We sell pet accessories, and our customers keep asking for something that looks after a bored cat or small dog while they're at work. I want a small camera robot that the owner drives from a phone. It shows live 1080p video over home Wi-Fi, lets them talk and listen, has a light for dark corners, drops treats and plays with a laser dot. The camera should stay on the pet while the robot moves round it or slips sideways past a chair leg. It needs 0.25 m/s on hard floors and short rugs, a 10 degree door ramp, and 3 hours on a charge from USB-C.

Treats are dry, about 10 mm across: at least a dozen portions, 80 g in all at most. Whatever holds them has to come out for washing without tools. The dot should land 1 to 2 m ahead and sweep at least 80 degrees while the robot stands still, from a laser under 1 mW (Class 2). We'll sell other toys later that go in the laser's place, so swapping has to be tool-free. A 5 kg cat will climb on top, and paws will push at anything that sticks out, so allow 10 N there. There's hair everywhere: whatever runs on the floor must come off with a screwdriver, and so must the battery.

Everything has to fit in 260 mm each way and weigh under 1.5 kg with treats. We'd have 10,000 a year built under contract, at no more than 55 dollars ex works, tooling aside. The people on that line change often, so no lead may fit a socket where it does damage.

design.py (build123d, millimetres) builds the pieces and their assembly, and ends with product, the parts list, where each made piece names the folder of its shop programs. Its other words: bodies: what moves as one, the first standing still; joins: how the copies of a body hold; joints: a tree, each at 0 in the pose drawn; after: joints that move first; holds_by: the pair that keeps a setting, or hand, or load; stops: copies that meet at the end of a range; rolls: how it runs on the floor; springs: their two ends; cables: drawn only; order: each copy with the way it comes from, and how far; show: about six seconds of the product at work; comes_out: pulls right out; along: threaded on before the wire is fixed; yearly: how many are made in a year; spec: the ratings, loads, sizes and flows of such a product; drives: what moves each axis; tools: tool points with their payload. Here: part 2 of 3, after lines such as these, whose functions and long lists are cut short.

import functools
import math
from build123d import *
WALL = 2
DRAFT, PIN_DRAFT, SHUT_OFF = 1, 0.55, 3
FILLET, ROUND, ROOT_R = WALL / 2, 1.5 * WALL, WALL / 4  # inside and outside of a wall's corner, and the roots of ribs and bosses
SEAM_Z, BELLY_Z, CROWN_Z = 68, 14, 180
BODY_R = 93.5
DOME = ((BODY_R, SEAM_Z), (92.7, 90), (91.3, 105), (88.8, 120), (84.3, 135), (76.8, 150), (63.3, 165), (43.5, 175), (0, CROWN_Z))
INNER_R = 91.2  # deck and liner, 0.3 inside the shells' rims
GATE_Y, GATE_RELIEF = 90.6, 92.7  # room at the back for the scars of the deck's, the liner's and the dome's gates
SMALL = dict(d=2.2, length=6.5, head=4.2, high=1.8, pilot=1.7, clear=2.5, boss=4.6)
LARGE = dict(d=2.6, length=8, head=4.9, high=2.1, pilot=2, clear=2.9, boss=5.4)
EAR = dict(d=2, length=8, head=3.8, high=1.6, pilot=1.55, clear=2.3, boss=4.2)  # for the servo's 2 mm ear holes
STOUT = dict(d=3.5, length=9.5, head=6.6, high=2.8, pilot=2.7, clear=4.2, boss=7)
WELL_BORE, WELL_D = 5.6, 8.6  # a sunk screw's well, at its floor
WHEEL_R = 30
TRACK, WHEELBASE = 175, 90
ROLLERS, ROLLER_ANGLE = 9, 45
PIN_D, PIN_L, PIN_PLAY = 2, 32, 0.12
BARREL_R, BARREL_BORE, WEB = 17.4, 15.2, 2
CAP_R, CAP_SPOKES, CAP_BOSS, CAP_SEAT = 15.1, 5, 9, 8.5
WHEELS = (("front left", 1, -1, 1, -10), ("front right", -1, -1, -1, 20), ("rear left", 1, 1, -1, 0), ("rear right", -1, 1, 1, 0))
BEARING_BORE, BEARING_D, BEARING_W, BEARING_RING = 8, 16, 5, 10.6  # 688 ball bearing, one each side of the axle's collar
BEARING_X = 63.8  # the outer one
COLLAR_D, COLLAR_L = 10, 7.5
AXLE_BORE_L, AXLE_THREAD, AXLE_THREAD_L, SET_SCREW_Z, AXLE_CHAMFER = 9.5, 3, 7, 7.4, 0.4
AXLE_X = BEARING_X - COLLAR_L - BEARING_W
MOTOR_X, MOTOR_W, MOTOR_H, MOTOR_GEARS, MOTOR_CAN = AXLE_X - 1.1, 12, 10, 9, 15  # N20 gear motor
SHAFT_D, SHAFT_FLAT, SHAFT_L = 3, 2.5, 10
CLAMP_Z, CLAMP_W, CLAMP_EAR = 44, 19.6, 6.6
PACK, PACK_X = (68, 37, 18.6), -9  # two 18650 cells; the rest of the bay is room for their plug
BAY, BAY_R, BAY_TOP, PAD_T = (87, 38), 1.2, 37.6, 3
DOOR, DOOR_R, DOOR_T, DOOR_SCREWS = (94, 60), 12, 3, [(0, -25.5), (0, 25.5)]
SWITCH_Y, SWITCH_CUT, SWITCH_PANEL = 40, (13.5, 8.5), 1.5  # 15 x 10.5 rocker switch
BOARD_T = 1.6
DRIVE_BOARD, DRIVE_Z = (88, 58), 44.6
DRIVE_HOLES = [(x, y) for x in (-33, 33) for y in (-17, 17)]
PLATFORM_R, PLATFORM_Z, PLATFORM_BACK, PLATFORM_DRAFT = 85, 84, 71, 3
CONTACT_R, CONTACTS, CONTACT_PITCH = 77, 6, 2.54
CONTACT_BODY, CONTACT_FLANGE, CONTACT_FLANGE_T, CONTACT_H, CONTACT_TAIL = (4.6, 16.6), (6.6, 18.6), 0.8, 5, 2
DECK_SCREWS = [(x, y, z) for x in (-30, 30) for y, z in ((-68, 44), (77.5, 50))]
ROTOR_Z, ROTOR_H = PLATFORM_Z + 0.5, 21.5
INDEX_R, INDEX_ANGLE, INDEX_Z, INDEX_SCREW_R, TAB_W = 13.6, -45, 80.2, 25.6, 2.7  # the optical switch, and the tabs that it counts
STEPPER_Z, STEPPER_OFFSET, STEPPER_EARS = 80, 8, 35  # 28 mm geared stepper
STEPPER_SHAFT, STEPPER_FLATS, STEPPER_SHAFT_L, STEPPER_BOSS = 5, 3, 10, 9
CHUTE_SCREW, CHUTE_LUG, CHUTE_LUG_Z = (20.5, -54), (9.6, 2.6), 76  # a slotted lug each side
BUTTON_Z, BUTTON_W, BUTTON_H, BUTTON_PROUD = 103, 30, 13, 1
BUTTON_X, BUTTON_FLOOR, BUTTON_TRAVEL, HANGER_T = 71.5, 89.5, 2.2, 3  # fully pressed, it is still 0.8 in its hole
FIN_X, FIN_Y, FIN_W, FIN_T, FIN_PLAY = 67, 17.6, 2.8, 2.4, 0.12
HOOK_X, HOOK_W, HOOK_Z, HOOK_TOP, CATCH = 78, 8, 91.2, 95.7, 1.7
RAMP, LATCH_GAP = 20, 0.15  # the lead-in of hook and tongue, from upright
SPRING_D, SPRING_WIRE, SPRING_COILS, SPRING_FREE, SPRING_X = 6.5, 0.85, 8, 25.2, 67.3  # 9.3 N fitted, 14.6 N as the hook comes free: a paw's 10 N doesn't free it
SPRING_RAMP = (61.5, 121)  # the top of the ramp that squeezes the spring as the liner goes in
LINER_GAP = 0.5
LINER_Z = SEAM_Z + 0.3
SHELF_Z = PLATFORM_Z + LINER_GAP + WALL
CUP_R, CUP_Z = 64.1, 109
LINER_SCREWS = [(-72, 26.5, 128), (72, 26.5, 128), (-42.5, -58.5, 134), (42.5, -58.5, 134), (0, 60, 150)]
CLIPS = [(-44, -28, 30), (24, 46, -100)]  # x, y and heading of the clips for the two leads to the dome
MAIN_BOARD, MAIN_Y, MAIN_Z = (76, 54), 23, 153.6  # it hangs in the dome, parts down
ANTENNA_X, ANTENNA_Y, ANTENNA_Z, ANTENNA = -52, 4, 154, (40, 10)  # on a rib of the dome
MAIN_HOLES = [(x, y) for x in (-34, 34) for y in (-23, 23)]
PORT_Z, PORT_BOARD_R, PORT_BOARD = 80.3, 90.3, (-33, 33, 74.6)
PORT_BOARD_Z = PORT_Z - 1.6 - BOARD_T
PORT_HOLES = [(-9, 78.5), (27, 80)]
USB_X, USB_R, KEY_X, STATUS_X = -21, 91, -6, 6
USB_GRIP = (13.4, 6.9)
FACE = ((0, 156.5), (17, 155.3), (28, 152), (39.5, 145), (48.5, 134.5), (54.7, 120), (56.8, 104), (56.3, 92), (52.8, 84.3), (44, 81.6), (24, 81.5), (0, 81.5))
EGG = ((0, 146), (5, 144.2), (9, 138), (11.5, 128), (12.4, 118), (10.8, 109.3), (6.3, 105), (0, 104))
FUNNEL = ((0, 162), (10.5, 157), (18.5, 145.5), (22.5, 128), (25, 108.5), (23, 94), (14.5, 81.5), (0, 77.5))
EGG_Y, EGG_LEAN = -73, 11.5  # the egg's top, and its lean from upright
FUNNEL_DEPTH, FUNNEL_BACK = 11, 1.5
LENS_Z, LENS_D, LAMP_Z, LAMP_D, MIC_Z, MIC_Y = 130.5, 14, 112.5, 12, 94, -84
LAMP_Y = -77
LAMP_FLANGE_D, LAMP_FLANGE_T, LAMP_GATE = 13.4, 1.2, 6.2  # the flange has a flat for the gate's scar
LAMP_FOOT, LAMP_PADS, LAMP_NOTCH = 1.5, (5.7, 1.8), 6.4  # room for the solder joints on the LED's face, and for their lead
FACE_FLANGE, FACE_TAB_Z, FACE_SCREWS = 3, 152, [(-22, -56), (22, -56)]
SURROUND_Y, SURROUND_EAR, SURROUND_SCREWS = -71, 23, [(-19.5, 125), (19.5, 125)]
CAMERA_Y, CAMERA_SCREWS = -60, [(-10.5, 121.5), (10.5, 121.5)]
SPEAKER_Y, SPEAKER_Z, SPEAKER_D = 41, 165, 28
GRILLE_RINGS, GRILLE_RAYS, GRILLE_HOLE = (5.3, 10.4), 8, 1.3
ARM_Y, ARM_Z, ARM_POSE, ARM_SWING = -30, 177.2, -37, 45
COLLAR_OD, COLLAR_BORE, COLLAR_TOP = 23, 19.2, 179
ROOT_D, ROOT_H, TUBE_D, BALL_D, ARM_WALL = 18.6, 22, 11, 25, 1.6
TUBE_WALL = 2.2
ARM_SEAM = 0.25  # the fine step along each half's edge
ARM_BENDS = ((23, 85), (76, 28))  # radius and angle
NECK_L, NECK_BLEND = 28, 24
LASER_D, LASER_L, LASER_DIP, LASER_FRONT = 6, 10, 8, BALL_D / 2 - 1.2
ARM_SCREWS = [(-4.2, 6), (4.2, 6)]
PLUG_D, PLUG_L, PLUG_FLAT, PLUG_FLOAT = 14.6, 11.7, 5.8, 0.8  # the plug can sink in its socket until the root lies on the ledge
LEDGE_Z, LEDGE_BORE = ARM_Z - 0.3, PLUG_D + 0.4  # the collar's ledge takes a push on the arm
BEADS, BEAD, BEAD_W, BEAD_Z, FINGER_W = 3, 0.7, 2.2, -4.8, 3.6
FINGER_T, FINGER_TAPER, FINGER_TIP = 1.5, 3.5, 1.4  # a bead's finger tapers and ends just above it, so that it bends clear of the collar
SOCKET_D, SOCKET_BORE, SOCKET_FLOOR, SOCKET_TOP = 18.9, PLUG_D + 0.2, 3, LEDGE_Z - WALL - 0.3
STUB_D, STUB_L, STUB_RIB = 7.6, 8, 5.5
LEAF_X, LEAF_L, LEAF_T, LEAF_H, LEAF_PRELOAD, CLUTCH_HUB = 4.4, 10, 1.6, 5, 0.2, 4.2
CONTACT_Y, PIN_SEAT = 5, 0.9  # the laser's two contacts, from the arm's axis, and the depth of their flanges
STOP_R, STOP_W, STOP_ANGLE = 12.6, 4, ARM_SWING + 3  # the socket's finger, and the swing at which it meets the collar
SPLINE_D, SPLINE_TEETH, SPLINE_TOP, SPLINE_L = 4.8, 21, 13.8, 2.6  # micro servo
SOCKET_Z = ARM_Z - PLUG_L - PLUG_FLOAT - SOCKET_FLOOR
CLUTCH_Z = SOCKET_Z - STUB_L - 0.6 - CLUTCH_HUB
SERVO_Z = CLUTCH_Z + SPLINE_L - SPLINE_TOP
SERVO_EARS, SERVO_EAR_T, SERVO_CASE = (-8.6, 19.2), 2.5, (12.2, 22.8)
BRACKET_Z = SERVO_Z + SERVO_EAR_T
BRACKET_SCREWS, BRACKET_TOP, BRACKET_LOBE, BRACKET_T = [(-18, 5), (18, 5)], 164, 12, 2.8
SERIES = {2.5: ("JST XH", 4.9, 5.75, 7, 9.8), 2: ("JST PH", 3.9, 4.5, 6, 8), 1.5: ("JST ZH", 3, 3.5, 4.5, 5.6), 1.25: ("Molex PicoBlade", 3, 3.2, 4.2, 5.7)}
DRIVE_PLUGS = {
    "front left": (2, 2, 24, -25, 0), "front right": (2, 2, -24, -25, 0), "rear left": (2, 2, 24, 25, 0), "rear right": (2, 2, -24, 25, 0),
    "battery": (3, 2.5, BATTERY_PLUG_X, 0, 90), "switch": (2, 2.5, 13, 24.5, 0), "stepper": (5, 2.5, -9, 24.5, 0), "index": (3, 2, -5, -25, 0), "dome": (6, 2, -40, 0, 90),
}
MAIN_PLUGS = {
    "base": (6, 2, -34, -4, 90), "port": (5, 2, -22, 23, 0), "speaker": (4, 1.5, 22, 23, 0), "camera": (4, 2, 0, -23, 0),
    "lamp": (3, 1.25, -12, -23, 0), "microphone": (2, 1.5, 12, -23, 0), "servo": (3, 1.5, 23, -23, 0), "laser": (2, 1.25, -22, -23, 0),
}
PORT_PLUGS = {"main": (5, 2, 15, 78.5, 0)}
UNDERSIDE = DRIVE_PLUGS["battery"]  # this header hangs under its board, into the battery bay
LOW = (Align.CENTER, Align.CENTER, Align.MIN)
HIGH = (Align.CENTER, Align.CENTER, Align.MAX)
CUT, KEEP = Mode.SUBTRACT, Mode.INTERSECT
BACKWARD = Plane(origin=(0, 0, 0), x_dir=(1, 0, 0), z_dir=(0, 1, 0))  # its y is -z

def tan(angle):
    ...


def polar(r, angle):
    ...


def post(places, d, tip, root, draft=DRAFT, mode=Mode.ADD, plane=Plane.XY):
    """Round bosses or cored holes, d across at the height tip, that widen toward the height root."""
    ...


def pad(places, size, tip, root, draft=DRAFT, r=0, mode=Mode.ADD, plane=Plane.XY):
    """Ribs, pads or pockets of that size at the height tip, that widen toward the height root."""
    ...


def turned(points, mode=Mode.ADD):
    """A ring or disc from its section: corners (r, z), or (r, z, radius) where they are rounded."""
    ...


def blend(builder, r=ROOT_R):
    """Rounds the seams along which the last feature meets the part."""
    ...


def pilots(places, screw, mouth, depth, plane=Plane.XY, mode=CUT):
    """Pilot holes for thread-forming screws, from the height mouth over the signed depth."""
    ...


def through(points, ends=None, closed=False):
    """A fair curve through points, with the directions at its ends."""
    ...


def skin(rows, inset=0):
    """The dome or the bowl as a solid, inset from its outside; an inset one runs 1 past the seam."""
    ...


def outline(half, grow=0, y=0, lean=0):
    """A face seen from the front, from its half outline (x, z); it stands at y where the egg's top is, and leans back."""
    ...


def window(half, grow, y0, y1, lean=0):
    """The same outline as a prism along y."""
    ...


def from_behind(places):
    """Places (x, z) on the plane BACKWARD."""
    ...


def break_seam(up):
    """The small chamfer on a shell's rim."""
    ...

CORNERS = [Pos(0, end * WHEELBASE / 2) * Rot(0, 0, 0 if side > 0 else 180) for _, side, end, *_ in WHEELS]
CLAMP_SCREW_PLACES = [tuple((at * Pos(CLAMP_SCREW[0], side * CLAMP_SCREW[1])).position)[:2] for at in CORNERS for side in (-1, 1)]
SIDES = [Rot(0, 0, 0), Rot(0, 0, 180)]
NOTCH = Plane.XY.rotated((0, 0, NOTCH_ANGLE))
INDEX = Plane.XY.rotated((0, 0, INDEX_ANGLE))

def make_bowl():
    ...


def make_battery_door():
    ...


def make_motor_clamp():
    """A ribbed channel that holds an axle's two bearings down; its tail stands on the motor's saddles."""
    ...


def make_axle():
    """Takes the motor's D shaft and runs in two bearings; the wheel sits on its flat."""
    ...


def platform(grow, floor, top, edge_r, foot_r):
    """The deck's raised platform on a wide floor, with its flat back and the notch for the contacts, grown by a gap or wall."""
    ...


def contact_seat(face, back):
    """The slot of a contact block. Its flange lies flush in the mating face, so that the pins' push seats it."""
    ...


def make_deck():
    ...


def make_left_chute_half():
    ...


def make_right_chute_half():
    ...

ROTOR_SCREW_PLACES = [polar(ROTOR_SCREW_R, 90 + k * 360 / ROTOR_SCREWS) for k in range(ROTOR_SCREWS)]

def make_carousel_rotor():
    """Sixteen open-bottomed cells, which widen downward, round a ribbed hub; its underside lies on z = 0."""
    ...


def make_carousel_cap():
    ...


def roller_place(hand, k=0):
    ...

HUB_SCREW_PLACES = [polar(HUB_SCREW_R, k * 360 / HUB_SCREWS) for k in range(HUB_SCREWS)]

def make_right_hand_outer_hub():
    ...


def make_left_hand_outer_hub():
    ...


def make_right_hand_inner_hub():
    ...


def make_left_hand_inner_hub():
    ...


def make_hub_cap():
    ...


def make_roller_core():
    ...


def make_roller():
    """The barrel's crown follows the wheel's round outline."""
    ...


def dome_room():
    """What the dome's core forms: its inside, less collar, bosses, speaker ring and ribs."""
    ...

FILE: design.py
def dome_outside():
    with BuildPart() as collar:
        turned([(0, ARM_Z - 3), (COLLAR_OD / 2 + 0.3, ARM_Z - 3), (COLLAR_OD / 2, COLLAR_TOP - 0.6), (COLLAR_OD / 2 - 0.6, COLLAR_TOP), (0, COLLAR_TOP)])
    with BuildPart() as outside:
        add(skin(DOME))
        break_seam(1)
        with Locations((0, ARM_Y)):
            add(collar.part)
    return outside.part


def dome_side_holes():
    """The face's opening, the holes of the left and the right button, and those at the back."""
    with BuildPart() as button:
        with BuildSketch(Plane.YZ.offset(BODY_R - 8)):
            with Locations((0, BUTTON_Z)):
                SlotOverall(BUTTON_W + 0.6, BUTTON_H + 0.6)
        extrude(amount=45)
    with BuildPart() as ports:
        with BuildSketch(BACKWARD.offset(BODY_R - 10)):
            with Locations((USB_X, -PORT_Z)):
                RectangleRounded(*USB_GRIP, 2.4)
            with Locations((KEY_X, -PORT_Z), (STATUS_X, -PORT_Z)):
                Circle(1.3)
        extrude(amount=47)
    return [window(FACE, 0.15, -130, -64), button.part, mirror(button.part, Plane.YZ), ports.part]


def make_dome():
    grille = [(0, SPEAKER_Y)] + [Vector(polar(r, k * 360 / GRILLE_RAYS)) + Vector(0, SPEAKER_Y) for r in GRILLE_RINGS for k in range(GRILLE_RAYS)]
    with BuildPart() as dome:
        add(dome_outside())
        add(dome_room(), mode=CUT)
        add(dome_side_holes(), mode=CUT)
        post([(0, ARM_Y)], COLLAR_BORE, LEDGE_Z, CROWN_Z, mode=CUT)
        post([(0, ARM_Y)], LEDGE_BORE, LEDGE_Z - WALL, LEDGE_Z, 0, CUT)
        post([(0, ARM_Y)], LEDGE_BORE, LEDGE_Z - 0.3, LEDGE_Z, 45, CUT)
        post([(0, ARM_Y)], SOCKET_D + 0.3, LEDGE_Z - WALL, SOCKET_Z - 1, 0.6, CUT)
        post(grille, GRILLE_HOLE, SPEAKER_Z - 5, CROWN_Z + 5, 0, CUT)
    return dome.part


def liner_room(inset=0):
    """The room under the liner, for the deck's platform and its well; inset, it reaches into the liner's wall."""
    with BuildPart(mode=Mode.PRIVATE) as room:
        add(platform(LINER_GAP + inset, LINER_Z + inset, SHELF_Z - WALL + inset, FILLET + inset, ROUND - inset))
        turned([(0, PLATFORM_Z), (CUP_R + inset + 0.4, PLATFORM_Z), (CUP_R + inset, CUP_Z + inset, FILLET + inset), (0, CUP_Z + inset)])
        blend(room, ROUND - inset)
    return room.part


def make_liner():
    """Shuts the dome from below, covers the carousel, guides the buttons and carries the port board."""
    top, foot = CUP_Z + WALL, SHELF_Z - WALL
    rail, stop, cheek = BUTTON_Z - FIN_T / 2 - FIN_PLAY, FIN_X - BUTTON_TRAVEL, FIN_Y + FIN_PLAY
    with BuildPart() as side:  # a cheek beside the fin, with a round top that leads it in, and two rails under it
        pad([(CUP_R + 8, cheek + 0.65)], (22.4, 1.2), CUP_Z - 1.6, foot, 0.6, 0.55)
        fillet(side.faces().sort_by(Axis.Z)[-1].edges(), 0.5)
        pad([(x, cheek - 0.5) for x in (FIN_X + 1.5, FIN_X + 14)], (1.2, 2), rail, foot, 0.6, 0.5)
        fillet(side.edges(Select.NEW).group_by(SortBy.LENGTH, tol_digits=0)[-1], 0.6)
    with BuildPart() as stops:  # behind the fins
        pad([(stop - 1.55, way * (cheek - 0.8)) for way in (-1, 1)], (3, 2.6), CUP_Z - 3, foot, 0.6)
    with BuildPart() as seat:  # the spring's two ribs
        with BuildSketch(Plane.XZ):
            Polygon((CUP_R, foot), (SPRING_X + 0.2, foot), (SPRING_X - 0.05, CUP_Z - 2), SPRING_RAMP, (SPRING_RAMP[0] - 1.2, SPRING_RAMP[1]), (SPRING_RAMP[0] - 3, CUP_Z), align=None)
        extrude(amount=SPRING_D, both=True)
        pad([(CUP_R, y) for y in (-2.4, 2.4)], (20, 1), SPRING_RAMP[1], foot, PIN_DRAFT, mode=KEEP)
    with BuildPart() as liner:
        add(platform(LINER_GAP + WALL, LINER_Z + WALL, SHELF_Z, ROUND, FILLET))
        post([(0, 0)], 2 * INNER_R, LINER_Z - 1, top, 0, KEEP)
        split(bisect_by=BACKWARD.offset(GATE_Y), keep=Keep.BOTTOM)
        turned([(0, foot), (CUP_R + WALL + 0.4, foot), (CUP_R + WALL, top, ROUND), (0, top)])
        blend(liner, FILLET)
        with Locations(*SIDES):
            add([side.part, mirror(side.part, Plane.XZ, mode=Mode.PRIVATE), seat.part])
            blend(liner)
            add(stops.part)
        for x, y, z in LINER_SCREWS:
            post([(x, y)], WELL_D, z, foot, 0.6)
            blend(liner)
        for angle in (-110, -90, -70):  # ribs behind the face's lower flange
            pad([(87.8, 0)], (2.8, 1.2), FACE[-1][1] - 0.5, LINER_Z + 1, r=0.5, plane=Plane.XY.rotated((0, 0, angle)))
            blend(liner)
        add(liner_room(), mode=CUT)
        for x, y, z in LINER_SCREWS:
            post([(x, y)], WELL_BORE, z - WALL, (CUP_Z if math.hypot(x, y) < CUP_R else SHELF_Z - WALL) - 0.5, 0.6, CUT)
            post([(x, y)], LARGE["clear"], z - WALL, z, 0, CUT)
        pad([(x, 0) for x in (-HOOK_X - 0.2, HOOK_X + 0.2)], (7, HOOK_W + 2), SHELF_Z - WALL, SHELF_Z, 0, 0.5, CUT)  # the hooks' windows
        contact_seat(LINER_Z, LINER_Z + WALL)
        post(PORT_HOLES, SMALL["boss"], PORT_BOARD_Z, LINER_Z + 1)
        blend(liner)
        pilots(PORT_HOLES, SMALL, PORT_BOARD_Z, -6.5)
    return liner.part


def make_release_button():
    """The left button; its tongue lies under the deck's hook."""
    tongue, top, low = HOOK_X - 0.4, HOOK_Z - LATCH_GAP, SHELF_Z + 0.8
    with BuildPart() as button:
        with BuildSketch(Plane.YZ.offset(BUTTON_X)):
            with Locations((0, BUTTON_Z)):
                SlotOverall(BUTTON_W + 0.4, BUTTON_H + 0.4)
        extrude(amount=24, taper=0.6)
        add(skin(DOME, -BUTTON_PROUD), mode=KEEP)
        with BuildPart():  # fins that guide it, and stop it against the dome
            with BuildSketch(Plane.YZ.offset(BUTTON_X)):
                with Locations((0, BUTTON_Z)):
                    Rectangle(2 * FIN_Y, FIN_T)
            extrude(amount=24, taper=PIN_DRAFT)
            add(skin(DOME, WALL + 0.05), mode=KEEP)
        fillet(button.edges(Select.NEW).sort_by(SortBy.LENGTH)[-4:], ROOT_R)
        with BuildSketch(Plane.YZ.offset(BUTTON_X)):  # their tails reach in beside the liner's cup
            with Locations(*[(side * (FIN_Y - FIN_W / 2), BUTTON_Z) for side in (-1, 1)]):
                Rectangle(FIN_W, FIN_T)
        extrude(amount=FIN_X - BUTTON_X, taper=PIN_DRAFT)
        pad([(0, BUTTON_Z - 10.5)], (HOOK_W, 9.6), BUTTON_X + HANGER_T, BUTTON_X, plane=Plane.YZ)
        with BuildSketch(Plane.XZ):
            Polygon((BUTTON_X, top), (BUTTON_X, low - 0.1), (tongue - (top - 0.6 - low) * tan(RAMP), low), (tongue, top - 0.6), (tongue, top), align=None)
        extrude(amount=HOOK_W / 2 - 0.3, both=True)
        fillet(button.edges().filter_by(Axis.Y).filter_by_position(Axis.X, BUTTON_X + HANGER_T - 0.01, BUTTON_X + HANGER_T + 0.01).filter_by_position(Axis.Z, top - 0.01, BUTTON_Z), 0.8)
        pad([(0, BUTTON_Z)], (SPRING_D + 0.4, SPRING_D + 0.4), BUTTON_FLOOR, BUTTON_X, 0.6, 1, CUT, Plane.YZ)
        with BuildPart(mode=CUT) as hollows:
            with BuildSketch(Plane.YZ.offset(BUTTON_X)) as plan:
                with Locations((0, BUTTON_Z)):
                    SlotOverall(BUTTON_W - 2.6, BUTTON_H - 2.6)
                    Rectangle(SPRING_D + 3.4, BUTTON_H, mode=CUT)
                fillet(plan.vertices().sort_by_distance((0, BUTTON_Z, 0))[:4], 1.2)
            extrude(amount=BUTTON_FLOOR - BUTTON_X, taper=0.6)
            fillet(hollows.edges().group_by(Axis.X)[-1], 0.8)
    return button.part


def make_button_spring():
    with BuildPart() as spring:
        post([(0, 0)], SPRING_D, 0, BUTTON_FLOOR - SPRING_X, 0)
        post([(0, 0)], SPRING_D - 2 * SPRING_WIRE, 0, BUTTON_FLOOR - SPRING_X, 0, CUT)
    return spring.part


def funnel(grow=0.1, back=0):
    """The recess round the camera, from the egg's throat forward through the face; grown and set back, it is the recess's back."""
    rows = [(EGG, EGG_Y + 4), (EGG, EGG_Y), (FUNNEL, EGG_Y - FUNNEL_DEPTH)][back > 0:]
    return Solid.make_loft([outline(half, grow, y + back, EGG_LEAN).outer_wire() for half, y in rows], ruled=True)


def face_room(inset):
    """The room behind the face, with the funnel's back standing in it."""
    with BuildPart() as room:
        add(skin(DOME, inset))
        add(funnel(2.2, FUNNEL_BACK), mode=CUT)
    return room.part


def make_face_panel():
    bosses = from_behind(SURROUND_SCREWS)
    with BuildPart() as flange:
        add(window(FACE, FACE_FLANGE, -100, -55))
        add(window(FACE, -2, -101, -54), mode=CUT)
        add(skin(DOME, WALL + 0.05), mode=KEEP)
        add(skin(DOME, WALL + 1.6), mode=CUT)
        pad([(-60, -70), (60, -70)], (56, 60), 128, CROWN_Z, 0, mode=CUT)  # clear of the liner's bosses
    with BuildPart() as fittings:
        pad([(x, -FACE_TAB_Z - WALL / 2) for x, _ in FACE_SCREWS], (9, WALL - 0.1), FACE_SCREWS[0][1] + 4, -75, 0.5, plane=BACKWARD)
        for x, y in FACE_SCREWS:  # open slots
            post([(x, y)], LARGE["clear"], FACE_TAB_Z - 1, FACE_TAB_Z + 3, 0, CUT)
            pad([(x, y + 3)], (LARGE["clear"], 6), FACE_TAB_Z - 1, FACE_TAB_Z + 3, 0, mode=CUT)
        post(bosses, SMALL["boss"], SURROUND_Y, -95, plane=BACKWARD)
        post([(0, -MIC_Z)], 8.6, MIC_Y + 3, -95, plane=BACKWARD)
        add(skin(DOME, WALL + 0.2), mode=KEEP)
    with BuildPart() as panel:
        add(window(FACE, 0, -100, -55))
        add(skin(DOME), mode=KEEP)
        add(face_room(WALL + 0.4), mode=CUT)
        add(flange.part)
        add(fittings.part)
        add(funnel(), mode=CUT)
        pilots(bosses, SMALL, SURROUND_Y, -9, BACKWARD)
        post([(0, -MIC_Z)], 6.2, MIC_Y, MIC_Y + 4, 0, CUT, BACKWARD)
        post([(0, -MIC_Z)], 4.2, MIC_Y, -95, mode=CUT, plane=BACKWARD)
    return panel.part


def make_camera_surround():
    """The egg in the face's recess, with the lens hole and the lamp's cone."""
    lens, lamp = [(0, -LENS_Z)], [(0, -LAMP_Z)]
    with BuildPart() as tubes:
        post(lens, LENS_D + 3, SURROUND_Y + 2, -85, plane=BACKWARD)
        post(lamp, LAMP_D + 4, LAMP_Y + 5, -85, plane=BACKWARD)
        post(from_behind(CAMERA_SCREWS), SMALL["boss"], CAMERA_Y, -85, 0.6, plane=BACKWARD)
        add(window(FACE, 0, EGG_Y + 2, EGG_Y - 28, EGG_LEAN), mode=CUT)
    with BuildPart() as ears:
        with BuildSketch(Plane.XY.offset(SURROUND_SCREWS[0][1])):
            for side in (-1, 1):
                corners = ((14.2, -80), (16.2, -80), (16.4, SURROUND_Y), (SURROUND_EAR, SURROUND_Y), (SURROUND_EAR + 0.1, SURROUND_Y + WALL), (14.5, SURROUND_Y + WALL))
                Polygon(*[(side * x, y) for x, y in corners][::side], align=None)
        extrude(amount=4, both=True)
        add(window(FACE, 0, EGG_Y + 1.6, EGG_Y - 28, EGG_LEAN), mode=CUT)
    with BuildPart() as surround:
        add(window(EGG, -0.1, EGG_Y, EGG_Y + 2, EGG_LEAN))
        add(window(EGG, 3.6, EGG_Y + FUNNEL_BACK, EGG_Y + 3, EGG_LEAN))
        add(tubes.part)
        add(ears.part)
        post(from_behind(SURROUND_SCREWS), SMALL["clear"], SURROUND_Y, SURROUND_Y + WALL, 0, CUT, BACKWARD)
        pilots(from_behind(CAMERA_SCREWS), SMALL, CAMERA_Y, -8, BACKWARD)
        post(lens, LENS_D + 0.3, -85, SURROUND_Y + 3, 0.6, CUT, BACKWARD)
        with BuildPart(mode=CUT):  # the ring round the lens
            post(lens, LENS_D + 3, -70, -85, plane=BACKWARD)
            add(window(EGG, 3, EGG_Y + 0.9, EGG_Y + 12, EGG_LEAN), mode=CUT)
        post(lamp, LAMP_D - 0.1, LAMP_Y - 1, LAMP_Y + 6, PIN_DRAFT, CUT, BACKWARD)
        post(lamp, LAMP_FLANGE_D + 0.2, LAMP_Y + 4.8 - LAMP_FOOT - LAMP_FLANGE_T, LAMP_Y + 6, mode=CUT, plane=BACKWARD)
        pad([(LAMP_D / 2 + 1, -LAMP_Z)], (5, LAMP_NOTCH), LAMP_Y + 5 - LAMP_FOOT, LAMP_Y + 6, SHUT_OFF, mode=CUT, plane=BACKWARD)
        with BuildSketch(BACKWARD.offset(LAMP_Y)):
            with Locations(*lamp):
                Ellipse(LAMP_D / 2 + 0.3, LAMP_D / 2 + 0.1)
        with BuildSketch(BACKWARD.offset(LAMP_Y - 5)):
            with Locations(*lamp):
                Ellipse(13.4, 8)
        loft(mode=CUT)
    return surround.part


def make_lamp_lens():
    """It is shut in between the surround and the lamp's board, on which it stands with a narrow foot, inside the solder pads."""
    r, front = LAMP_D / 2 - 0.15, LAMP_FOOT + LAMP_FLANGE_T
    with BuildPart() as lens:
        with BuildSketch(Plane.XZ):
            with BuildLine():
                Polyline((0.5, 6.4), (0, 6.4), (0, 2.8), (2.9, 2.8), (3.3, 0), (4.3, 0), (4.4, LAMP_FOOT), (LAMP_FLANGE_D / 2, LAMP_FOOT),
                         (LAMP_FLANGE_D / 2, front), (r, front), (r - 0.03, 3.8), (r - 0.1, 4.7), (r - 0.4, 5))
                RadiusArc((r - 0.4, 5), (0.5, 6.4), -11)
            make_face()
        revolve(axis=Axis.Z)
        split(bisect_by=Plane.YZ.offset(LAMP_GATE), keep=Keep.BOTTOM)
    return lens.part


# ================================================================ arm: z is its axis
def make_servo_bracket():
    """The servo's ears lie under z = 0. The socket stands on its two ribs, so that no push reaches the servo."""
    ears = [(0, y) for y in SERVO_EARS]
    middle, top = sum(SERVO_EARS) / 2, BRACKET_TOP - BRACKET_Z
    with BuildPart() as pillars:
        post(BRACKET_SCREWS, WELL_D, top, BRACKET_T - 1, 0.6)
        pad([(x * 0.6, y) for x, y in BRACKET_SCREWS], (7.8, 1.4), SOCKET_Z - 0.15 - BRACKET_Z, BRACKET_T - 1, 0.6, 0.3)
        fillet(pillars.edges(Select.NEW).sort_by(SortBy.LENGTH)[-4:], 0.7)
    with BuildPart() as bracket:
        with BuildSketch():
            with Locations((0, middle)):
                RectangleRounded(22, 36, 3)
            with Locations((0, BRACKET_SCREWS[0][1])):
                SlotCenterToCenter(2 * BRACKET_SCREWS[1][0], BRACKET_LOBE)
            reach = BRACKET_SCREWS[1][0] + BRACKET_LOBE / 2 - 2
            Polygon(*[(side * x, BRACKET_SCREWS[0][1] + side * y) for side in (1, -1) for x, y in ((10, -16), (reach, -4), (reach, 4), (10, 16))], align=None)
        extrude(amount=BRACKET_T)
        post(ears, EAR["boss"], 7.5, BRACKET_T - 1)
        blend(bracket)
        add(pillars.part)
        blend(bracket)
        pad([(0, middle)], [size + 0.5 for size in SERVO_CASE], 0, BRACKET_T + 1, 0, 1, CUT)
        pilots(ears, EAR, 0, 6.3)
        post(BRACKET_SCREWS, WELL_BORE, top - WALL, 0, 0.6, CUT)
        post(BRACKET_SCREWS, LARGE["clear"], top - WALL, top, 0, CUT)
    return bracket.part


def spline(play=0):
    """The servo's serrated output."""
    with BuildSketch(mode=Mode.PRIVATE) as teeth:
        Polygon(*[polar(SPLINE_D / 2 + play - 0.25 * (k % 2), k * 180 / SPLINE_TEETH) for k in range(2 * SPLINE_TEETH)], align=None)
    return teeth.sketch


def make_arm_clutch():
    """A fork on the servo's spline; its hub's end lies on z = 0."""
    out, apex, yoke = LEAF_X + LEAF_T, STUB_RIB - LEAF_PRELOAD, -LEAF_L - 2.4
    notch = apex - LEAF_X
    inner = [(LEAF_X, 3.6), (LEAF_X, notch), (apex, 0), (LEAF_X, -notch), (LEAF_X, 0.8 - LEAF_L), (LEAF_X - 0.8, -LEAF_L)]
    outer = [(out - 1, yoke), (out, yoke + 1), (out, -2), (out + notch, -0.6), (out + notch, 0.6), (out, 2), (out, 3.6)]
    with BuildPart() as clutch:
        with BuildSketch(Plane.XY.offset(CLUTCH_HUB)):
            Circle(STUB_D / 2)
            with Locations((0, yoke / 2)):
                Rectangle(STUB_D - 0.6, -yoke)
        extrude(amount=-2.4, taper=DRAFT)
        post([(0, 0)], STUB_D - 0.4, 0, CLUTCH_HUB - 2)
        with BuildSketch(Plane.XY.offset(CLUTCH_HUB)):
            Polygon(*outer, *inner, *[(-x, y) for x, y in [*outer, *inner][::-1]], align=None)
        extrude(amount=LEAF_H, taper=PIN_DRAFT)
        extrude(spline(0.02), SPLINE_L, dir=(0, 0, 1), mode=CUT)
        post([(0, 0)], 2.2, 0, CLUTCH_HUB, 0, CUT)
    return clutch.part


def bead_window(top):
    """The opening in the socket's floor under one of its beads."""
    with BuildPart(mode=Mode.PRIVATE) as opening:
        turned([(SOCKET_BORE / 2 - 1.2, 0), (SOCKET_BORE / 2 + 0.25, 0), (SOCKET_BORE / 2 + 0.12, top), (SOCKET_BORE / 2 - 1.2 + top * tan(SHUT_OFF), top)])
        pad([(SOCKET_BORE / 2, 0)], (4, BEAD_W + 0.1), top, 0, SHUT_OFF, mode=KEEP)
    return opening.part


def make_arm_socket():
    """Its floor's underside lies on z = 0."""
    top, bore, crest = SOCKET_TOP - SOCKET_Z, SOCKET_BORE / 2, ARM_Z + BEAD_Z - SOCKET_Z
    with BuildPart() as ribs:
        with BuildSketch():
            Polygon(*[(side * x, side * y) for side in (1, -1) for x, y in ((3, 3 - STUB_RIB), (STUB_RIB - 0.2, -0.2), (STUB_RIB - 0.2, 0.2), (3, STUB_RIB - 3))], align=None)
        extrude(amount=-STUB_L)
        turned([(0, 0), (STUB_RIB, 0), (STUB_RIB, 2 - STUB_L), (LEAF_X - 0.2, -STUB_L), (0, -STUB_L)], KEEP)  # lead-in
    with BuildPart() as bead:
        turned([(bore + 0.3, crest + 1.7), (bore - BEAD, crest), (bore + 0.3, crest - BEAD - 0.3)])  # 30 degrees on, 45 off
        pad([(bore, 0)], (4, BEAD_W), top, 0, 0, mode=KEEP)
    root, tip, back = SOCKET_FLOOR + 0.5, crest + FINGER_TIP, bore + FINGER_T
    with BuildPart() as relief:  # frees the finger that carries the bead
        pad([(bore + 1, y) for y in (-FINGER_W / 2 - 0.35, FINGER_W / 2 + 0.35)], (4, 0.9), root, top + 1, 0.6)
        with BuildSketch(Plane.XZ):
            Polygon((back, root), (back + 2, root), (back + 2, top + 2), (bore - BEAD, top + 2), (bore - BEAD, tip), (back - (tip - root) * tan(FINGER_TAPER), tip), align=None)
        extrude(amount=FINGER_W / 2 + 0.2, both=True)
    with BuildPart() as socket:
        turned([(0, -STUB_L), (STUB_D / 2, -STUB_L), (STUB_D / 2 + 0.1, 0), (SOCKET_D / 2 + 0.13, 0), (SOCKET_D / 2, top - 0.4), (SOCKET_D / 2 - 0.4, top),
                (bore + 0.5, top), (bore + 0.09, top - 0.5), (bore, SOCKET_FLOOR), (0, SOCKET_FLOOR)])
        with PolarLocations(0, BEADS):
            add(bead_window(crest - 0.1), mode=CUT)
            add(bead.part)
            add(relief.part, mode=CUT)
        pad([(-PLUG_FLAT - 1.2, 0)], (2, 9.2), SOCKET_FLOOR + 4, SOCKET_FLOOR - 1)  # the flat that drives the plug
        pad([(0, STOP_R - 2)], (STOP_W, 4), SOCKET_FLOOR, 0)  # the finger that runs in the collar's gap
        add(ribs.part)
        post([(0, 0)], 4.4, 0.6, -STUB_L, mode=CUT)  # room for the clutch's screw
        post([(0, -CONTACT_Y), (0, CONTACT_Y)], 1.6, 0, SOCKET_FLOOR, 0, CUT)
        post([(0, -CONTACT_Y), (0, CONTACT_Y)], 2.4, SOCKET_FLOOR - PIN_SEAT, SOCKET_FLOOR, 0, CUT)
    return socket.part


def arm_path():
    """The tube's two bends, from the root's top; the arm reaches toward -y."""
    arcs, at, way = [], Vector(0, 0, ROOT_H), Vector(0, 0, 1)
    for r, angle in ARM_BENDS:
        axis = Axis(at + way.rotate(Axis.X, 90) * r, (1, 0, 0))
        arcs.append((Plane(at, x_dir=(1, 0, 0), z_dir=way), axis, angle))
        at, way = axis.position + (at - axis.position).rotate(Axis.X, angle), way.rotate(Axis.X, angle)
    return arcs, Plane(at, x_dir=(1, 0, 0), z_dir=way)


NECK = arm_path()[1]
BALL_AT = NECK.origin + NECK.z_dir * NECK_L
BEAM = Plane(BALL_AT, x_dir=(1, 0, 0), z_dir=(0, -1, -tan(LASER_DIP)))


@functools.cache
def arm_body(wall=0):
    """Plug, root, hook and ball as one solid, less a wall."""
    tube, ball, blend = TUBE_D / 2 - (TUBE_WALL if wall == ARM_WALL else wall), BALL_D / 2 - wall, NECK_BLEND + wall
    rise = math.sqrt((ball + blend) ** 2 - (tube + blend) ** 2)
    touch = Vector(tube + blend, -rise) * (ball / (ball + blend)) + Vector(0, NECK_L)
    root, plug = ROOT_D / 2 - wall, PLUG_D / 2 - wall
    end = lambda r, thick=0: (r, thick - PLUG_L + (max(r, 1) - CONTACT_Y) * tan(2))  # a flat cone, for draft
    if wall:
        foot = [(root, wall + 0.3), (plug - 0.3, wall + 0.2), end(plug - 0.3, 2.5), end(1, 2.5), end(0, 2.5)]
    else:
        groove = [(plug, BEAD_Z + PLUG_FLOAT + 1.2), (plug - BEAD, BEAD_Z + PLUG_FLOAT), (plug - BEAD, BEAD_Z), (plug, BEAD_Z - BEAD)]
        foot = [(root, 0.1), (plug, 0), *groove, (plug, 0.6 - PLUG_L), end(plug - 0.6), end(1), end(0)]
    with BuildPart(mode=Mode.PRIVATE) as body:
        with BuildSketch(Plane.XZ):
            with BuildLine():
                Polyline(*foot, (0, ROOT_H), (tube, ROOT_H))
                add(through([foot[0], (root - 0.1, 7), (root - 1.1, 12.5), (tube + 0.5, 18.5), (tube, ROOT_H)], [(0, 1), (0, 1)]))
            make_face()
        revolve(axis=Axis.Z)
        for plane, axis, angle in arm_path()[0]:
            with BuildSketch(plane):
                Circle(tube)
            revolve(axis=axis, revolution_arc=angle)
        with BuildSketch(NECK * Plane.XZ):
            with BuildLine():
                Polyline((0, NECK_L + ball), (0, 0), (tube, 0), (tube, NECK_L - rise))
                TangentArc((tube, NECK_L - rise), touch, tangent=(0, 1))
                ThreePointArc(touch, (ball, NECK_L), (0, NECK_L + ball))
            make_face()
        revolve(axis=Axis(NECK.origin, NECK.z_dir))
    return body.part

def arm_half(side):
    """The half on that side of x = 0: the left one has the screws' wells and the pegs."""
    across = Plane.YZ if side > 0 else Plane(origin=(0, 0, 0), x_dir=(0, 1, 0), z_dir=(-1, 0, 0))
    seen = lambda places: [(y, z * side) for y, z in places]
    screws = seen(ARM_SCREWS)
    pegs = seen([(BALL_AT.Y + 1, BALL_AT.Z + 7.6), (BALL_AT.Y + 1, BALL_AT.Z - 7.6)])
    with BuildPart() as room:
        add(arm_body(ARM_WALL))
        post(screws, 7 if side > 0 else SMALL["boss"], 0, 12, mode=CUT, plane=across)
        post(pegs, 2 if side > 0 else 3.6, 0, 14, mode=CUT, plane=across)
        ribs = Plane(BALL_AT, x_dir=BEAM.z_dir, z_dir=across.z_dir)  # behind the laser's barrel, and round it
        pad([(LASER_FRONT - LASER_L + z, 0) for z in (-0.55, 3.5)], (1, LASER_D + 4), -1, BALL_D / 2, 0.6, mode=CUT, plane=ribs)
        if side < 0:
            pad([(-8, 0)], (2 * (8 - PLUG_FLAT + ARM_WALL), 20), -PLUG_L, 5 - PLUG_L + ARM_WALL, 0, mode=CUT)
    with BuildPart() as seam:
        pad([(0, 0)], (2 * ARM_SEAM, 300), 1, 100, 0)
        add(arm_body(ARM_SEAM), mode=CUT)
    with BuildPart() as half:
        add(arm_body())
        add(seam.part, mode=CUT)
        add(room.part, mode=CUT)
        split(bisect_by=across)
        post([(0, 0)], LASER_D + 0.05, LASER_FRONT - LASER_L + 1, LASER_FRONT, 0, CUT, BEAM)
        post([(0, 0)], 4.2, -2, BALL_D, 0, CUT, BEAM)
        post([(0, -CONTACT_Y), (0, CONTACT_Y)], 1.2, -1 - PLUG_L, 3 - PLUG_L, 0, CUT)
        if side > 0:
            post(screws, SMALL["head"] + 0.2, 1.6, 12, mode=CUT, plane=across)
            post(screws, SMALL["clear"], 0, 2, 0, CUT, across)
            post(pegs, 1.5, -2, 0, 2, plane=across)
        else:
            pilots(screws, SMALL, 0, 5.6, across)
            post(pegs, 1.55, 7, 0, PIN_DRAFT, CUT, across)
            pad([(-PLUG_FLAT - 2, 0)], (4, 20), -1 - PLUG_L, 4.8 - PLUG_L, 0, mode=CUT)
    return half.part


def make_left_arm_half():
    return arm_half(1)


def make_right_arm_half():
    return arm_half(-1)


# ================================================================ circuit boards
def bare_board(size, holes):
    with BuildPart() as board:
        pad([(0, 0)], size, BOARD_T, 0, 0, 2)
        post(holes, SMALL["clear"], 0, BOARD_T, 0, CUT)
    return board.part


def make_drive_board():
    return bare_board(DRIVE_BOARD, DRIVE_HOLES)


def make_main_board():
    return bare_board(MAIN_BOARD, MAIN_HOLES)


def make_port_board():
    left, right, front = PORT_BOARD
    with BuildPart() as board:
        pad([((left + right) / 2, front + 10)], (right - left, 20), BOARD_T, 0, 0)
        post([(0, 0)], 2 * PORT_BOARD_R, 0, BOARD_T, 0, KEEP)
        post(PORT_HOLES, SMALL["clear"], 0, BOARD_T, 0, CUT)
    return board.part


# ================================================================ bought parts
def pan_screw(d, length, head, high, pointed=True, **_):
    """A cross-recessed pan head screw; its head bears on z = 0."""
    tip = [(0.1 * d, -length), (d / 2, 0.8 * d - length)] if pointed else [(0.38 * d, -length), (d / 2, 0.12 * d - length)]
    with BuildPart() as screw:
        turned([(0, -length), *tip, (d / 2, 0), (head / 2, 0), (head / 2, 0.55 * high), (head / 3, high), (0, high)])
        with Locations((0, 0, high)):
            Box(0.55 * head, 0.13 * head, high / 2, align=HIGH, mode=CUT)
            Box(0.13 * head, 0.55 * head, high / 2, align=HIGH, mode=CUT)
    return screw.part


def make_set_screw():
    with BuildPart() as screw:
        turned([(0, -4), (1.15, -4), (1.5, -3.6), (1.5, 0), (0, 0)])
        with BuildSketch():
            RegularPolygon(0.75, 6, major_radius=False)
        extrude(amount=-1.5, mode=CUT)
    return screw.part


def make_roller_pin():
    r = PIN_D / 2
    with BuildPart() as pin:
        turned([(0, 0), (r - 0.2, 0), (r, 0.2), (r, PIN_L - 0.2), (r - 0.2, PIN_L), (0, PIN_L)])
    return pin.part


def bearing_ring(bore, outside):
    with BuildPart() as ring:
        turned([(bore / 2, 0), (outside / 2, 0), (outside / 2, BEARING_W), (bore / 2, BEARING_W)])
    return ring.part


def make_gear_motor():
    """N20 with an open gearbox, whose front lies on z = 0."""
    end = -MOTOR_GEARS - MOTOR_CAN
    with BuildPart() as motor:
        Box(MOTOR_W, MOTOR_H, 1.5, align=HIGH)
        with Locations((0, 0, 1 - MOTOR_GEARS)):
            Box(MOTOR_W, MOTOR_H, 1, align=HIGH)
        post([(4.9, -3.9), (-4.9, 3.9)], 2, 0.5 - MOTOR_GEARS, -0.5, 0)
        post([(-1.8, -1.8)], 5.8, 0.8 - MOTOR_GEARS, -5, 0)
        post([(0, 0)], 4, 0, 0.8, 0)
        post([(0, 0)], SHAFT_D + 0.06, -2, 1, 0, CUT)
        with BuildSketch(Plane.XY.offset(-MOTOR_GEARS)):
            Circle(MOTOR_W / 2)
            Rectangle(MOTOR_W + 1, MOTOR_H, mode=KEEP)
        extrude(amount=-MOTOR_CAN)
        post([(0, 0)], 5, end - 1, end, 0)
        pad([(-4, 0), (4, 0)], (0.4, 1.8), end - 3, end, 0)
    return motor.part


def make_gear_motor_shaft():
    with BuildPart() as shaft:
        post([(0, 0)], SHAFT_D, -4.5, SHAFT_L, 0)
        pad([(SHAFT_FLAT, 0)], (SHAFT_D, SHAFT_D), 1, SHAFT_L, 0, mode=CUT)
        post([(0, 0)], 7, -4.5, -1.7, 0)  # the last gear
    return shaft.part


def make_battery_pack():
    with BuildPart() as pack:
        with BuildSketch(Plane.YZ):
            with Locations((0, PACK[2] / 2)):
                SlotOverall(PACK[1], PACK[2])
        extrude(amount=PACK[0] / 2, both=True)
    return pack.part


def make_battery_pad():
    with BuildPart() as foam:
        Box(40, 16, PAD_T, align=HIGH)
    return foam.part


def make_power_switch():
    """Its bezel lies under z = 0."""
    with BuildPart() as switch:
        Box(SWITCH_CUT[0] - 0.1, SWITCH_CUT[1] - 0.1, 10.5, align=LOW)
        Box(15, 10.5, 1.5, align=HIGH)
        with BuildSketch(Plane.XZ):
            Polygon((-5.5, -1.5), (-5.5, -4), (0, -2.4), (5.5, -2), (5.5, -1.5), align=None)
            for side in (-1, 1):  # catches
                Polygon(*[(side * x, z) for x, z in ((6.5, SWITCH_PANEL + 0.1), (7.2, SWITCH_PANEL + 0.1), (6.5, 6))][::side], align=None)
        extrude(amount=3, both=True)
        pad([(0, 0), (5, 0)], (0.5, 2.8), 16.5, 10.5, 0)
    return switch.part


def make_stepper_motor():
    """The ears' face lies on z = 0."""
    with BuildPart() as motor:
        post([(0, STEPPER_OFFSET)], 28, -19, 0, 0)
        with BuildSketch():
            with Locations((0, STEPPER_OFFSET)):
                SlotOverall(42, 7)
        extrude(amount=-0.8)
        post([(0, 0)], STEPPER_BOSS, 0, 1.5, 0)
        pad([(0, STEPPER_OFFSET + 13)], (14.6, 8), -18, -1.5, 0, 1)  # wire cover
        post([(-STEPPER_EARS / 2, STEPPER_OFFSET), (STEPPER_EARS / 2, STEPPER_OFFSET)], STOUT["clear"], -0.8, 0, 0, CUT)
        post([(0, 0)], STEPPER_SHAFT + 0.1, -6, 2, 0, CUT)
    return motor.part


def make_stepper_shaft():
    with BuildPart() as shaft:
        post([(0, 0)], STEPPER_SHAFT, -5.5, STEPPER_SHAFT_L, 0)
        pad([(0, y) for y in (-STEPPER_FLATS, STEPPER_FLATS)], (6, STEPPER_FLATS), STEPPER_SHAFT_L - 6, STEPPER_SHAFT_L, 0, mode=CUT)
    return shaft.part


def make_index_switch():
    """The tabs pass through its slot along y; its ear lies under the deck."""
    ear, thick = INDEX_SCREW_R - INDEX_R, PLATFORM_Z - WALL - INDEX_Z
    with BuildPart() as switch:
        Box(13.5, 6.4, 8.8, align=LOW)
        pad([(0, 0)], (5, 8), 3.8, 9, 0, mode=CUT)
        pad([(ear - 1.5, 0)], (9, 6), 0, thick, 0, 1)
        post([(ear, 0)], SMALL["clear"], 0, thick, 0, CUT)
    return switch.part


def contact_block(pins):
    """Six gold contacts in a strip, whose face lies on z = 0. Spring pins have 2 of stroke and stand pressed in; the latches' play lets them out by 0.5."""
    row = [(0, (k - (CONTACTS - 1) / 2) * CONTACT_PITCH) for k in range(CONTACTS)]
    with BuildPart() as block:
        pad([(0, 0)], CONTACT_BODY, -CONTACT_H, -0.1, 0)
        pad([(0, 0)], CONTACT_FLANGE, -CONTACT_FLANGE_T, -0.1, 0)
        post(row, 0.9 if pins else 2, -0.1, pins, 0)
        post(row, 0.7, -CONTACT_H - CONTACT_TAIL, -CONTACT_H, 0)
    return block.part


def make_camera_module():
    """Board, holder and M12 x 0.5 lens; the board's front lies on z = 0."""
    front = CAMERA_Y - EGG_Y + 2.6
    holes = [(x, z - LENS_Z) for x, z in CAMERA_SCREWS]
    with BuildPart() as camera:
        Box(30, 28, 1.2, align=HIGH)
        pad([(0, 2)], (12, 12), -2.6, -1.2, 0)  # image processor
        pad([(0, 0)], (14, 14), 4, 0, 0, 1)
        turned([(0, 4), (6, 4), (6, 8), (LENS_D / 2, 8), (LENS_D / 2, front), (5.6, front), (4.4, front - 1), (0, front - 1)])
        post(holes, SMALL["clear"], -1.2, 0, 0, CUT)
    return camera.part


def make_camera_glass():
    with BuildPart() as glass:
        with BuildSketch(Plane.XZ):
            with BuildLine():
                Polyline((0, 0.9), (0, 0), (4.2, 0))
                RadiusArc((4.2, 0), (0, 0.9), -10.3)
            make_face()
        revolve(axis=Axis.Z)
    return glass.part


def make_lamp():
    with BuildPart() as lamp:
        post([(0, 0)], 16, -1.2, 0, 0)
        Box(3.5, 3.5, 1.8, align=LOW)
        post([(LAMP_PADS[0], side * LAMP_PADS[1]) for side in (-1, 1)], 1.4, 1, 0, 10)  # solder joints
    return lamp.part


def make_microphone():
    with BuildPart() as microphone:
        post([(0, 0)], 6, -2.2, 0, 0)
        post([(-1.1, 0), (1.1, 0)], 1.3, -2.4, -2.2, 0)
    return microphone.part


def make_speaker():
    r = SPEAKER_D / 2
    with BuildPart() as speaker:
        turned([(0, -5), (6.7, -5), (6.7, -3.1), (11.4, -3.1), (11.8, -1.1), (r, -1.1), (r, 0), (r - 2, 0), (r - 2, -0.6), (4.9, -2), (3, -1.1), (0, -0.8)])
    return speaker.part


def make_servo_case():
    """The ears' underside lies on z = 0, the long end toward +y."""
    middle = sum(SERVO_EARS) / 2
    with BuildPart() as case:
        pad([(0, middle)], SERVO_CASE, -15.9, 6.8, 0, 0.6)
        pad([(0, middle)], (SERVO_CASE[0], 32.3), 0, SERVO_EAR_T, 0, 1)
        post([(0, 0)], 11.6, 6.8, 10.8, 0)
        post([(0, 6.6)], 5.6, 6.8, 10.8, 0)
        post([(0, y) for y in SERVO_EARS], EAR["d"], 0, SERVO_EAR_T, 0, CUT)
        post([(0, 0)], SPLINE_D + 0.2, 8.8, 10.8, 0, CUT)
    return case.part


def make_servo_output():
    with BuildPart() as output:
        post([(0, 0)], SPLINE_D, 8.8, SPLINE_TOP - SPLINE_L - 0.2, 0)
        extrude(Pos(0, 0, SPLINE_TOP) * spline(), SPLINE_L + 0.2, dir=(0, 0, -1))
        post([(0, 0)], 2, SPLINE_TOP - 4, SPLINE_TOP, 0, CUT)
    return output.part


def make_spring_pin():
    """Its own spring seats its flange."""
    seat, tip = SOCKET_FLOOR - PIN_SEAT, SOCKET_FLOOR + PLUG_FLOAT - 0.2
    with BuildPart() as pin:
        turned([(0, -2.2), (0.4, -2.2), (0.4, 0), (0.82, 0), (0.82, seat), (1.1, seat), (1.1, seat + 0.5), (0.45, seat + 0.5), (0.45, tip), (0, tip)])
    return pin.part


def make_contact_stud():
    with BuildPart() as stud:
        turned([(0, -0.2), (1, -0.2), (1, 0), (0.6, 0), (0.6, 2.5), (0.78, 2.5), (0.78, 3.2), (0.4, 3.2), (0.4, 4.4), (0, 4.4)])
    return stud.part


def make_laser_module():
    with BuildPart() as laser:
        turned([(0, -LASER_L), (LASER_D / 2, -LASER_L), (LASER_D / 2, 0), (2.05, 0), (2.05, 0.9), (1, 0.9), (1, -1), (0, -1)])
    return laser.part


def make_antenna():
    with BuildPart() as foil:
        Box(ANTENNA[1], ANTENNA[0], 0.3, align=LOW)
    return foil.part


def make_cable_clip():
    """A springy hoop on a sticky foot; the lead runs through it along x."""
    with BuildPart() as clip:
        with BuildSketch(Plane.YZ):
            with Locations((0, 5.5)):
                Circle(5.5)
                Circle(4.5, mode=CUT)
            with Locations((0, 10)):
                Rectangle(1.2, 3, mode=CUT)
        extrude(amount=3, both=True)
        pad([(0, 0)], (13, 13), 1, 0, 0, 1.5)
    return clip.part


def make_charging_socket():
    """USB-C receptacle, 8.9 x 3.2; its mouth lies on y = 0."""
    with BuildPart() as socket:
        with BuildSketch(Plane.XZ):
            with Locations((0, 1.6)):
                RectangleRounded(8.9, 3.2, 1.2)
        extrude(amount=6.8)
        with BuildSketch(Plane.XZ):
            with Locations((0, 1.6)):
                RectangleRounded(8.34, 2.56, 1)
                Rectangle(6.7, 0.7, mode=CUT)
        extrude(amount=6.2, mode=CUT)
    return socket.part


def plug_height(pitch):
    return SERIES[pitch][-1]


@functools.cache
def header(ways, pitch):
    """A header with its keyed plug in it, as one piece"""
    _, ends, wide, high, _ = SERIES[pitch]
    long = (ways - 1) * pitch + ends
    with BuildPart() as plug:
        Box(long, wide, high, align=LOW)
        pad([(0, 0)], (long - 1.2, wide - 1), plug_height(pitch), high, 0)
        pad([(0, -wide / 2)], ((ways - 1) * pitch - 0.6, 0.8), high - 3, high, 0, mode=CUT)  # the key's slot
    return plug.part


# ================================================================ places
DOWN = Rot(180, 0, 0)  # a screw that is driven upward
FORWARD = Rot(90, 0, 0)  # z points to the front
REARWARD = Rot(-90, 0, 0)
WHEEL_AT = [Plane((side * TRACK / 2, end * WHEELBASE / 2, WHEEL_R), x_dir=(0, 0, 1), z_dir=(side, 0, 0)).location * Rot(0, 0, angle) for _, side, end, _, angle in WHEELS]
MOTOR_AT = [Plane((side * MOTOR_X, end * WHEELBASE / 2, WHEEL_R), x_dir=(0, side, 0), z_dir=(side, 0, 0)).location for _, side, end, *_ in WHEELS]
ROLLER_AT = [at * roller_place(wheel[3], k) for at, wheel in zip(WHEEL_AT, WHEELS) for k in range(ROLLERS)]
ROTOR_AT = Pos(0, 0, ROTOR_Z)
CAP_AT = Pos(0, 0, ROTOR_Z + ROTOR_H)
SERVO_AT = Pos(0, ARM_Y, SERVO_Z)
SWING = Pos(0, ARM_Y) * Rot(0, 0, ARM_POSE)
ARM_AT = SWING * Pos(0, 0, ARM_Z)
SOCKET_AT = SWING * Pos(0, 0, SOCKET_Z)
CLUTCH_AT = SWING * Pos(0, 0, CLUTCH_Z)
INDEX_AT = INDEX.location * Pos(INDEX_R, 0, INDEX_Z)
PINS_AT = NOTCH.location * Pos(CONTACT_R, 0, SEAM_Z)
PADS_AT = NOTCH.location * Pos(CONTACT_R, 0, LINER_Z) * DOWN
LAMP_AT = Pos(0, LAMP_Y + 5, LAMP_Z) * FORWARD
MAIN_AT = Pos(0, MAIN_Y, MAIN_Z) * Rot(0, 180, 0)
ANTENNA_AT = Pos(ANTENNA_X, ANTENNA_Y, ANTENNA_Z - ANTENNA[1] / 2 - 1) * Rot(0, 90.6, 0) * Pos(-ANTENNA[1] / 2 - 1, 0, 0)
CLIP_AT = [Pos(x, y, CUP_Z + WALL) * Rot(0, 0, heading) for x, y, heading in CLIPS]
USB_ANGLE = math.degrees(math.asin(-USB_X / (USB_R + WALL / 2)))
BOARDS = ((DRIVE_PLUGS, Pos(0, 0, DRIVE_Z + BOARD_T)), (MAIN_PLUGS, MAIN_AT * Pos(0, 0, BOARD_T)), (PORT_PLUGS, Pos(0, 0, PORT_BOARD_Z + BOARD_T)))
HEADERS = {(2, 2): "PH2 header", (3, 2): "PH3 header", (4, 2): "PH4 header", (5, 2): "PH5 header", (6, 2): "PH6 header",
           (2, 2.5): "XH2 header", (3, 2.5): "XH3 header", (5, 2.5): "XH5 header", (2, 1.5): "ZH2 header", (3, 1.5): "ZH3 header", (4, 1.5): "ZH4 header",
           (2, 1.25): "PicoBlade2 header", (3, 1.25): "PicoBlade3 header"}


def along_axle(x):
    """The place on a wheel's axle that is x from the robot's middle plane."""
    return Pos(0, 0, x - TRACK / 2)


def plug_place(board_at, plug):
    *_, x, y, angle = plug
    return board_at * Pos(x, y) * Rot(0, 0, angle) * (Pos(0, 0, -BOARD_T) * DOWN if plug is UNDERSIDE else Pos())


def plugs(ways, pitch):
    return [plug_place(at, plug) * header(ways, pitch) for table, at in BOARDS for plug in table.values() if plug[:2] == (ways, pitch)]


if __name__ == "__main__":
    small, large, stout, ear_screw = pan_screw(**SMALL), pan_screw(**LARGE), pan_screw(**STOUT), pan_screw(**EAR)
    clamp, axle, motor, shaft, set_screw = make_motor_clamp(), make_axle(), make_gear_motor(), make_gear_motor_shaft(), make_set_screw()
    inner_ring, outer_ring = bearing_ring(BEARING_BORE, BEARING_RING), bearing_ring(BEARING_RING + 0.1, BEARING_D)
    right_inner, right_outer, left_inner, left_outer = make_right_hand_inner_hub(), make_right_hand_outer_hub(), make_left_hand_inner_hub(), make_left_hand_outer_hub()
    roller, core, pin, hub_cap, axle_screw = make_roller(), make_roller_core(), make_roller_pin(), make_hub_cap(), pan_screw(3, 16, 5.6, 2.4, False)
    button, spring, spring_pin, stud = make_release_button(), make_button_spring(), make_spring_pin(), make_contact_stud()
    clip = make_cable_clip()
    right_hand, left_hand = ([at for at, wheel in zip(WHEEL_AT, WHEELS) if wheel[3] == hand] for hand in (1, -1))
    assembly = Compound(children=[
        Location() * make_bowl(),  # Bowl-1
        Pos(0, 0, BELLY_Z) * make_battery_door(),  # Battery door-1
        *[Pos(x, y, BELLY_Z + DOOR_T - 1.4) * DOWN * large for x, y in DOOR_SCREWS],  # Door screw
        Pos(PACK_X, 0, BELLY_Z + DOOR_T) * make_battery_pack(),  # Battery pack-1
        Pos(PACK_X, 0, BAY_TOP) * make_battery_pad(),  # Battery pad-1
        Pos(0, SWITCH_Y, BELLY_Z) * make_power_switch(),  # Power switch-1
        Pos(0, 0, DRIVE_Z) * make_drive_board(),  # Drive board-1
        *[Pos(x, y, DRIVE_Z + BOARD_T) * small for x, y in DRIVE_HOLES],  # Drive board screw
        *[at * motor for at in MOTOR_AT],  # Gear motor
        *[at * along_axle(MOTOR_X) * shaft for at in WHEEL_AT],  # Gear motor shaft
        *[at * clamp for at in CORNERS],  # Motor clamp
        *[Pos(x, y, CLAMP_Z + WALL) * large for x, y in CLAMP_SCREW_PLACES],  # Clamp screw
        *[at * along_axle(x) * outer_ring for at in WHEEL_AT for x in (BEARING_X, AXLE_X)],  # Bearing outer ring
        *[at * along_axle(x) * inner_ring for at in WHEEL_AT for x in (BEARING_X, AXLE_X)],  # Bearing inner ring
        *[at * along_axle(AXLE_X) * axle for at in WHEEL_AT],  # Axle
        *[at * along_axle(AXLE_X + SET_SCREW_Z) * Pos(COLLAR_D / 2, 0, 0) * Rot(0, 90, 0) * set_screw for at in WHEEL_AT],  # Set screw, locking patch
        *[at * DOWN * right_inner for at in right_hand],  # Right hand inner hub
        *[at * right_outer for at in right_hand],  # Right hand outer hub
        *[at * DOWN * left_inner for at in left_hand],  # Left hand inner hub
        *[at * left_outer for at in left_hand],  # Left hand outer hub
        *[at * Pos(x, y, WEB) * small for at in WHEEL_AT for x, y in HUB_SCREW_PLACES],  # Hub screw
        *[at * hub_cap for at in WHEEL_AT],  # Hub cap
        *[at * Pos(0, 0, CAP_SEAT) * axle_screw for at in WHEEL_AT],  # Axle screw, locking patch
        *[at * Pos(0, 0, -PIN_L / 2) * pin for at in ROLLER_AT],  # Roller pin
        *[at * core for at in ROLLER_AT],  # Roller core
        *[at * roller for at in ROLLER_AT],  # Roller
        Location() * make_deck(),  # Deck-1
        *[Pos(x, y, z + WALL) * large for x, y, z in DECK_SCREWS],  # Deck screw
        Location() * make_left_chute_half(),  # Left chute half-1
        Location() * make_right_chute_half(),  # Right chute half-1
        *[Pos(side * CHUTE_SCREW[0], CHUTE_SCREW[1], CHUTE_LUG_Z - CHUTE_LUG[1]) * DOWN * large for side in (-1, 1)],  # Chute screw
        Pos(0, 0, STEPPER_Z) * make_stepper_motor(),  # Stepper motor-1
        Pos(0, 0, STEPPER_Z) * make_stepper_shaft(),  # Stepper shaft-1
        *[Pos(x, STEPPER_OFFSET, STEPPER_Z - 0.8) * DOWN * stout for x in (-STEPPER_EARS / 2, STEPPER_EARS / 2)],  # Stepper screw
        INDEX_AT * make_index_switch(),  # Index switch-1
        INDEX.location * Pos(INDEX_SCREW_R, 0, INDEX_Z) * DOWN * small,  # Index screw-1
        PINS_AT * contact_block(LINER_Z - SEAM_Z),  # Spring contacts-1
        ROTOR_AT * make_carousel_rotor(),  # Carousel rotor-1
        CAP_AT * make_carousel_cap(),  # Carousel cap-1
        *[CAP_AT * Pos(x, y, -0.4) * small for x, y in ROTOR_SCREW_PLACES],  # Carousel screw
        Location() * make_dome(),  # Dome-1
        Location() * make_liner(),  # Liner-1
        *[Pos(x, y, z - WALL) * DOWN * large for x, y, z in LINER_SCREWS],  # Liner screw
        PADS_AT * contact_block(0),  # Contact pads-1
        *[at * clip for at in CLIP_AT],  # Cable clip
        *[at * button for at in SIDES],  # Release button
        *[at * Pos(SPRING_X, 0, BUTTON_Z) * Rot(0, 90, 0) * spring for at in SIDES],  # Button spring
        Location() * make_face_panel(),  # Face panel-1
        *[Pos(x, y, FACE_TAB_Z) * DOWN * large for x, y in FACE_SCREWS],  # Face screw
        Location() * make_camera_surround(),  # Camera surround-1
        *[Pos(x, SURROUND_Y + WALL, z) * REARWARD * small for x, z in SURROUND_SCREWS],  # Surround screw
        Pos(0, CAMERA_Y, LENS_Z) * FORWARD * make_camera_module(),  # Camera module-1
        Pos(0, EGG_Y - 1.6, LENS_Z) * FORWARD * make_camera_glass(),  # Camera glass-1
        *[Pos(x, CAMERA_Y + 1.2, z) * REARWARD * small for x, z in CAMERA_SCREWS],  # Camera screw
        LAMP_AT * make_lamp_lens(),  # Lamp lens-1
        LAMP_AT * make_lamp(),  # Lamp-1
        Pos(0, MIC_Y, MIC_Z) * FORWARD * make_microphone(),  # Microphone-1
        Pos(0, SPEAKER_Y, SPEAKER_Z) * make_speaker(),  # Speaker-1
        MAIN_AT * make_main_board(),  # Main board-1
        *[MAIN_AT * Pos(x, y, BOARD_T) * small for x, y in MAIN_HOLES],  # Main board screw
        ANTENNA_AT * make_antenna(),  # Antenna-1
        Pos(0, 0, PORT_BOARD_Z) * make_port_board(),  # Port board-1
        *[Pos(x, y, PORT_BOARD_Z + BOARD_T) * small for x, y in PORT_HOLES],  # Port board screw
        Rot(0, 0, USB_ANGLE) * Pos(0, USB_R, PORT_BOARD_Z + BOARD_T) * make_charging_socket(),  # Charging socket-1
        *plugs(2, 2),  # PH2 header
        *plugs(3, 2),  # PH3 header
        *plugs(4, 2),  # PH4 header
        *plugs(5, 2),  # PH5 header
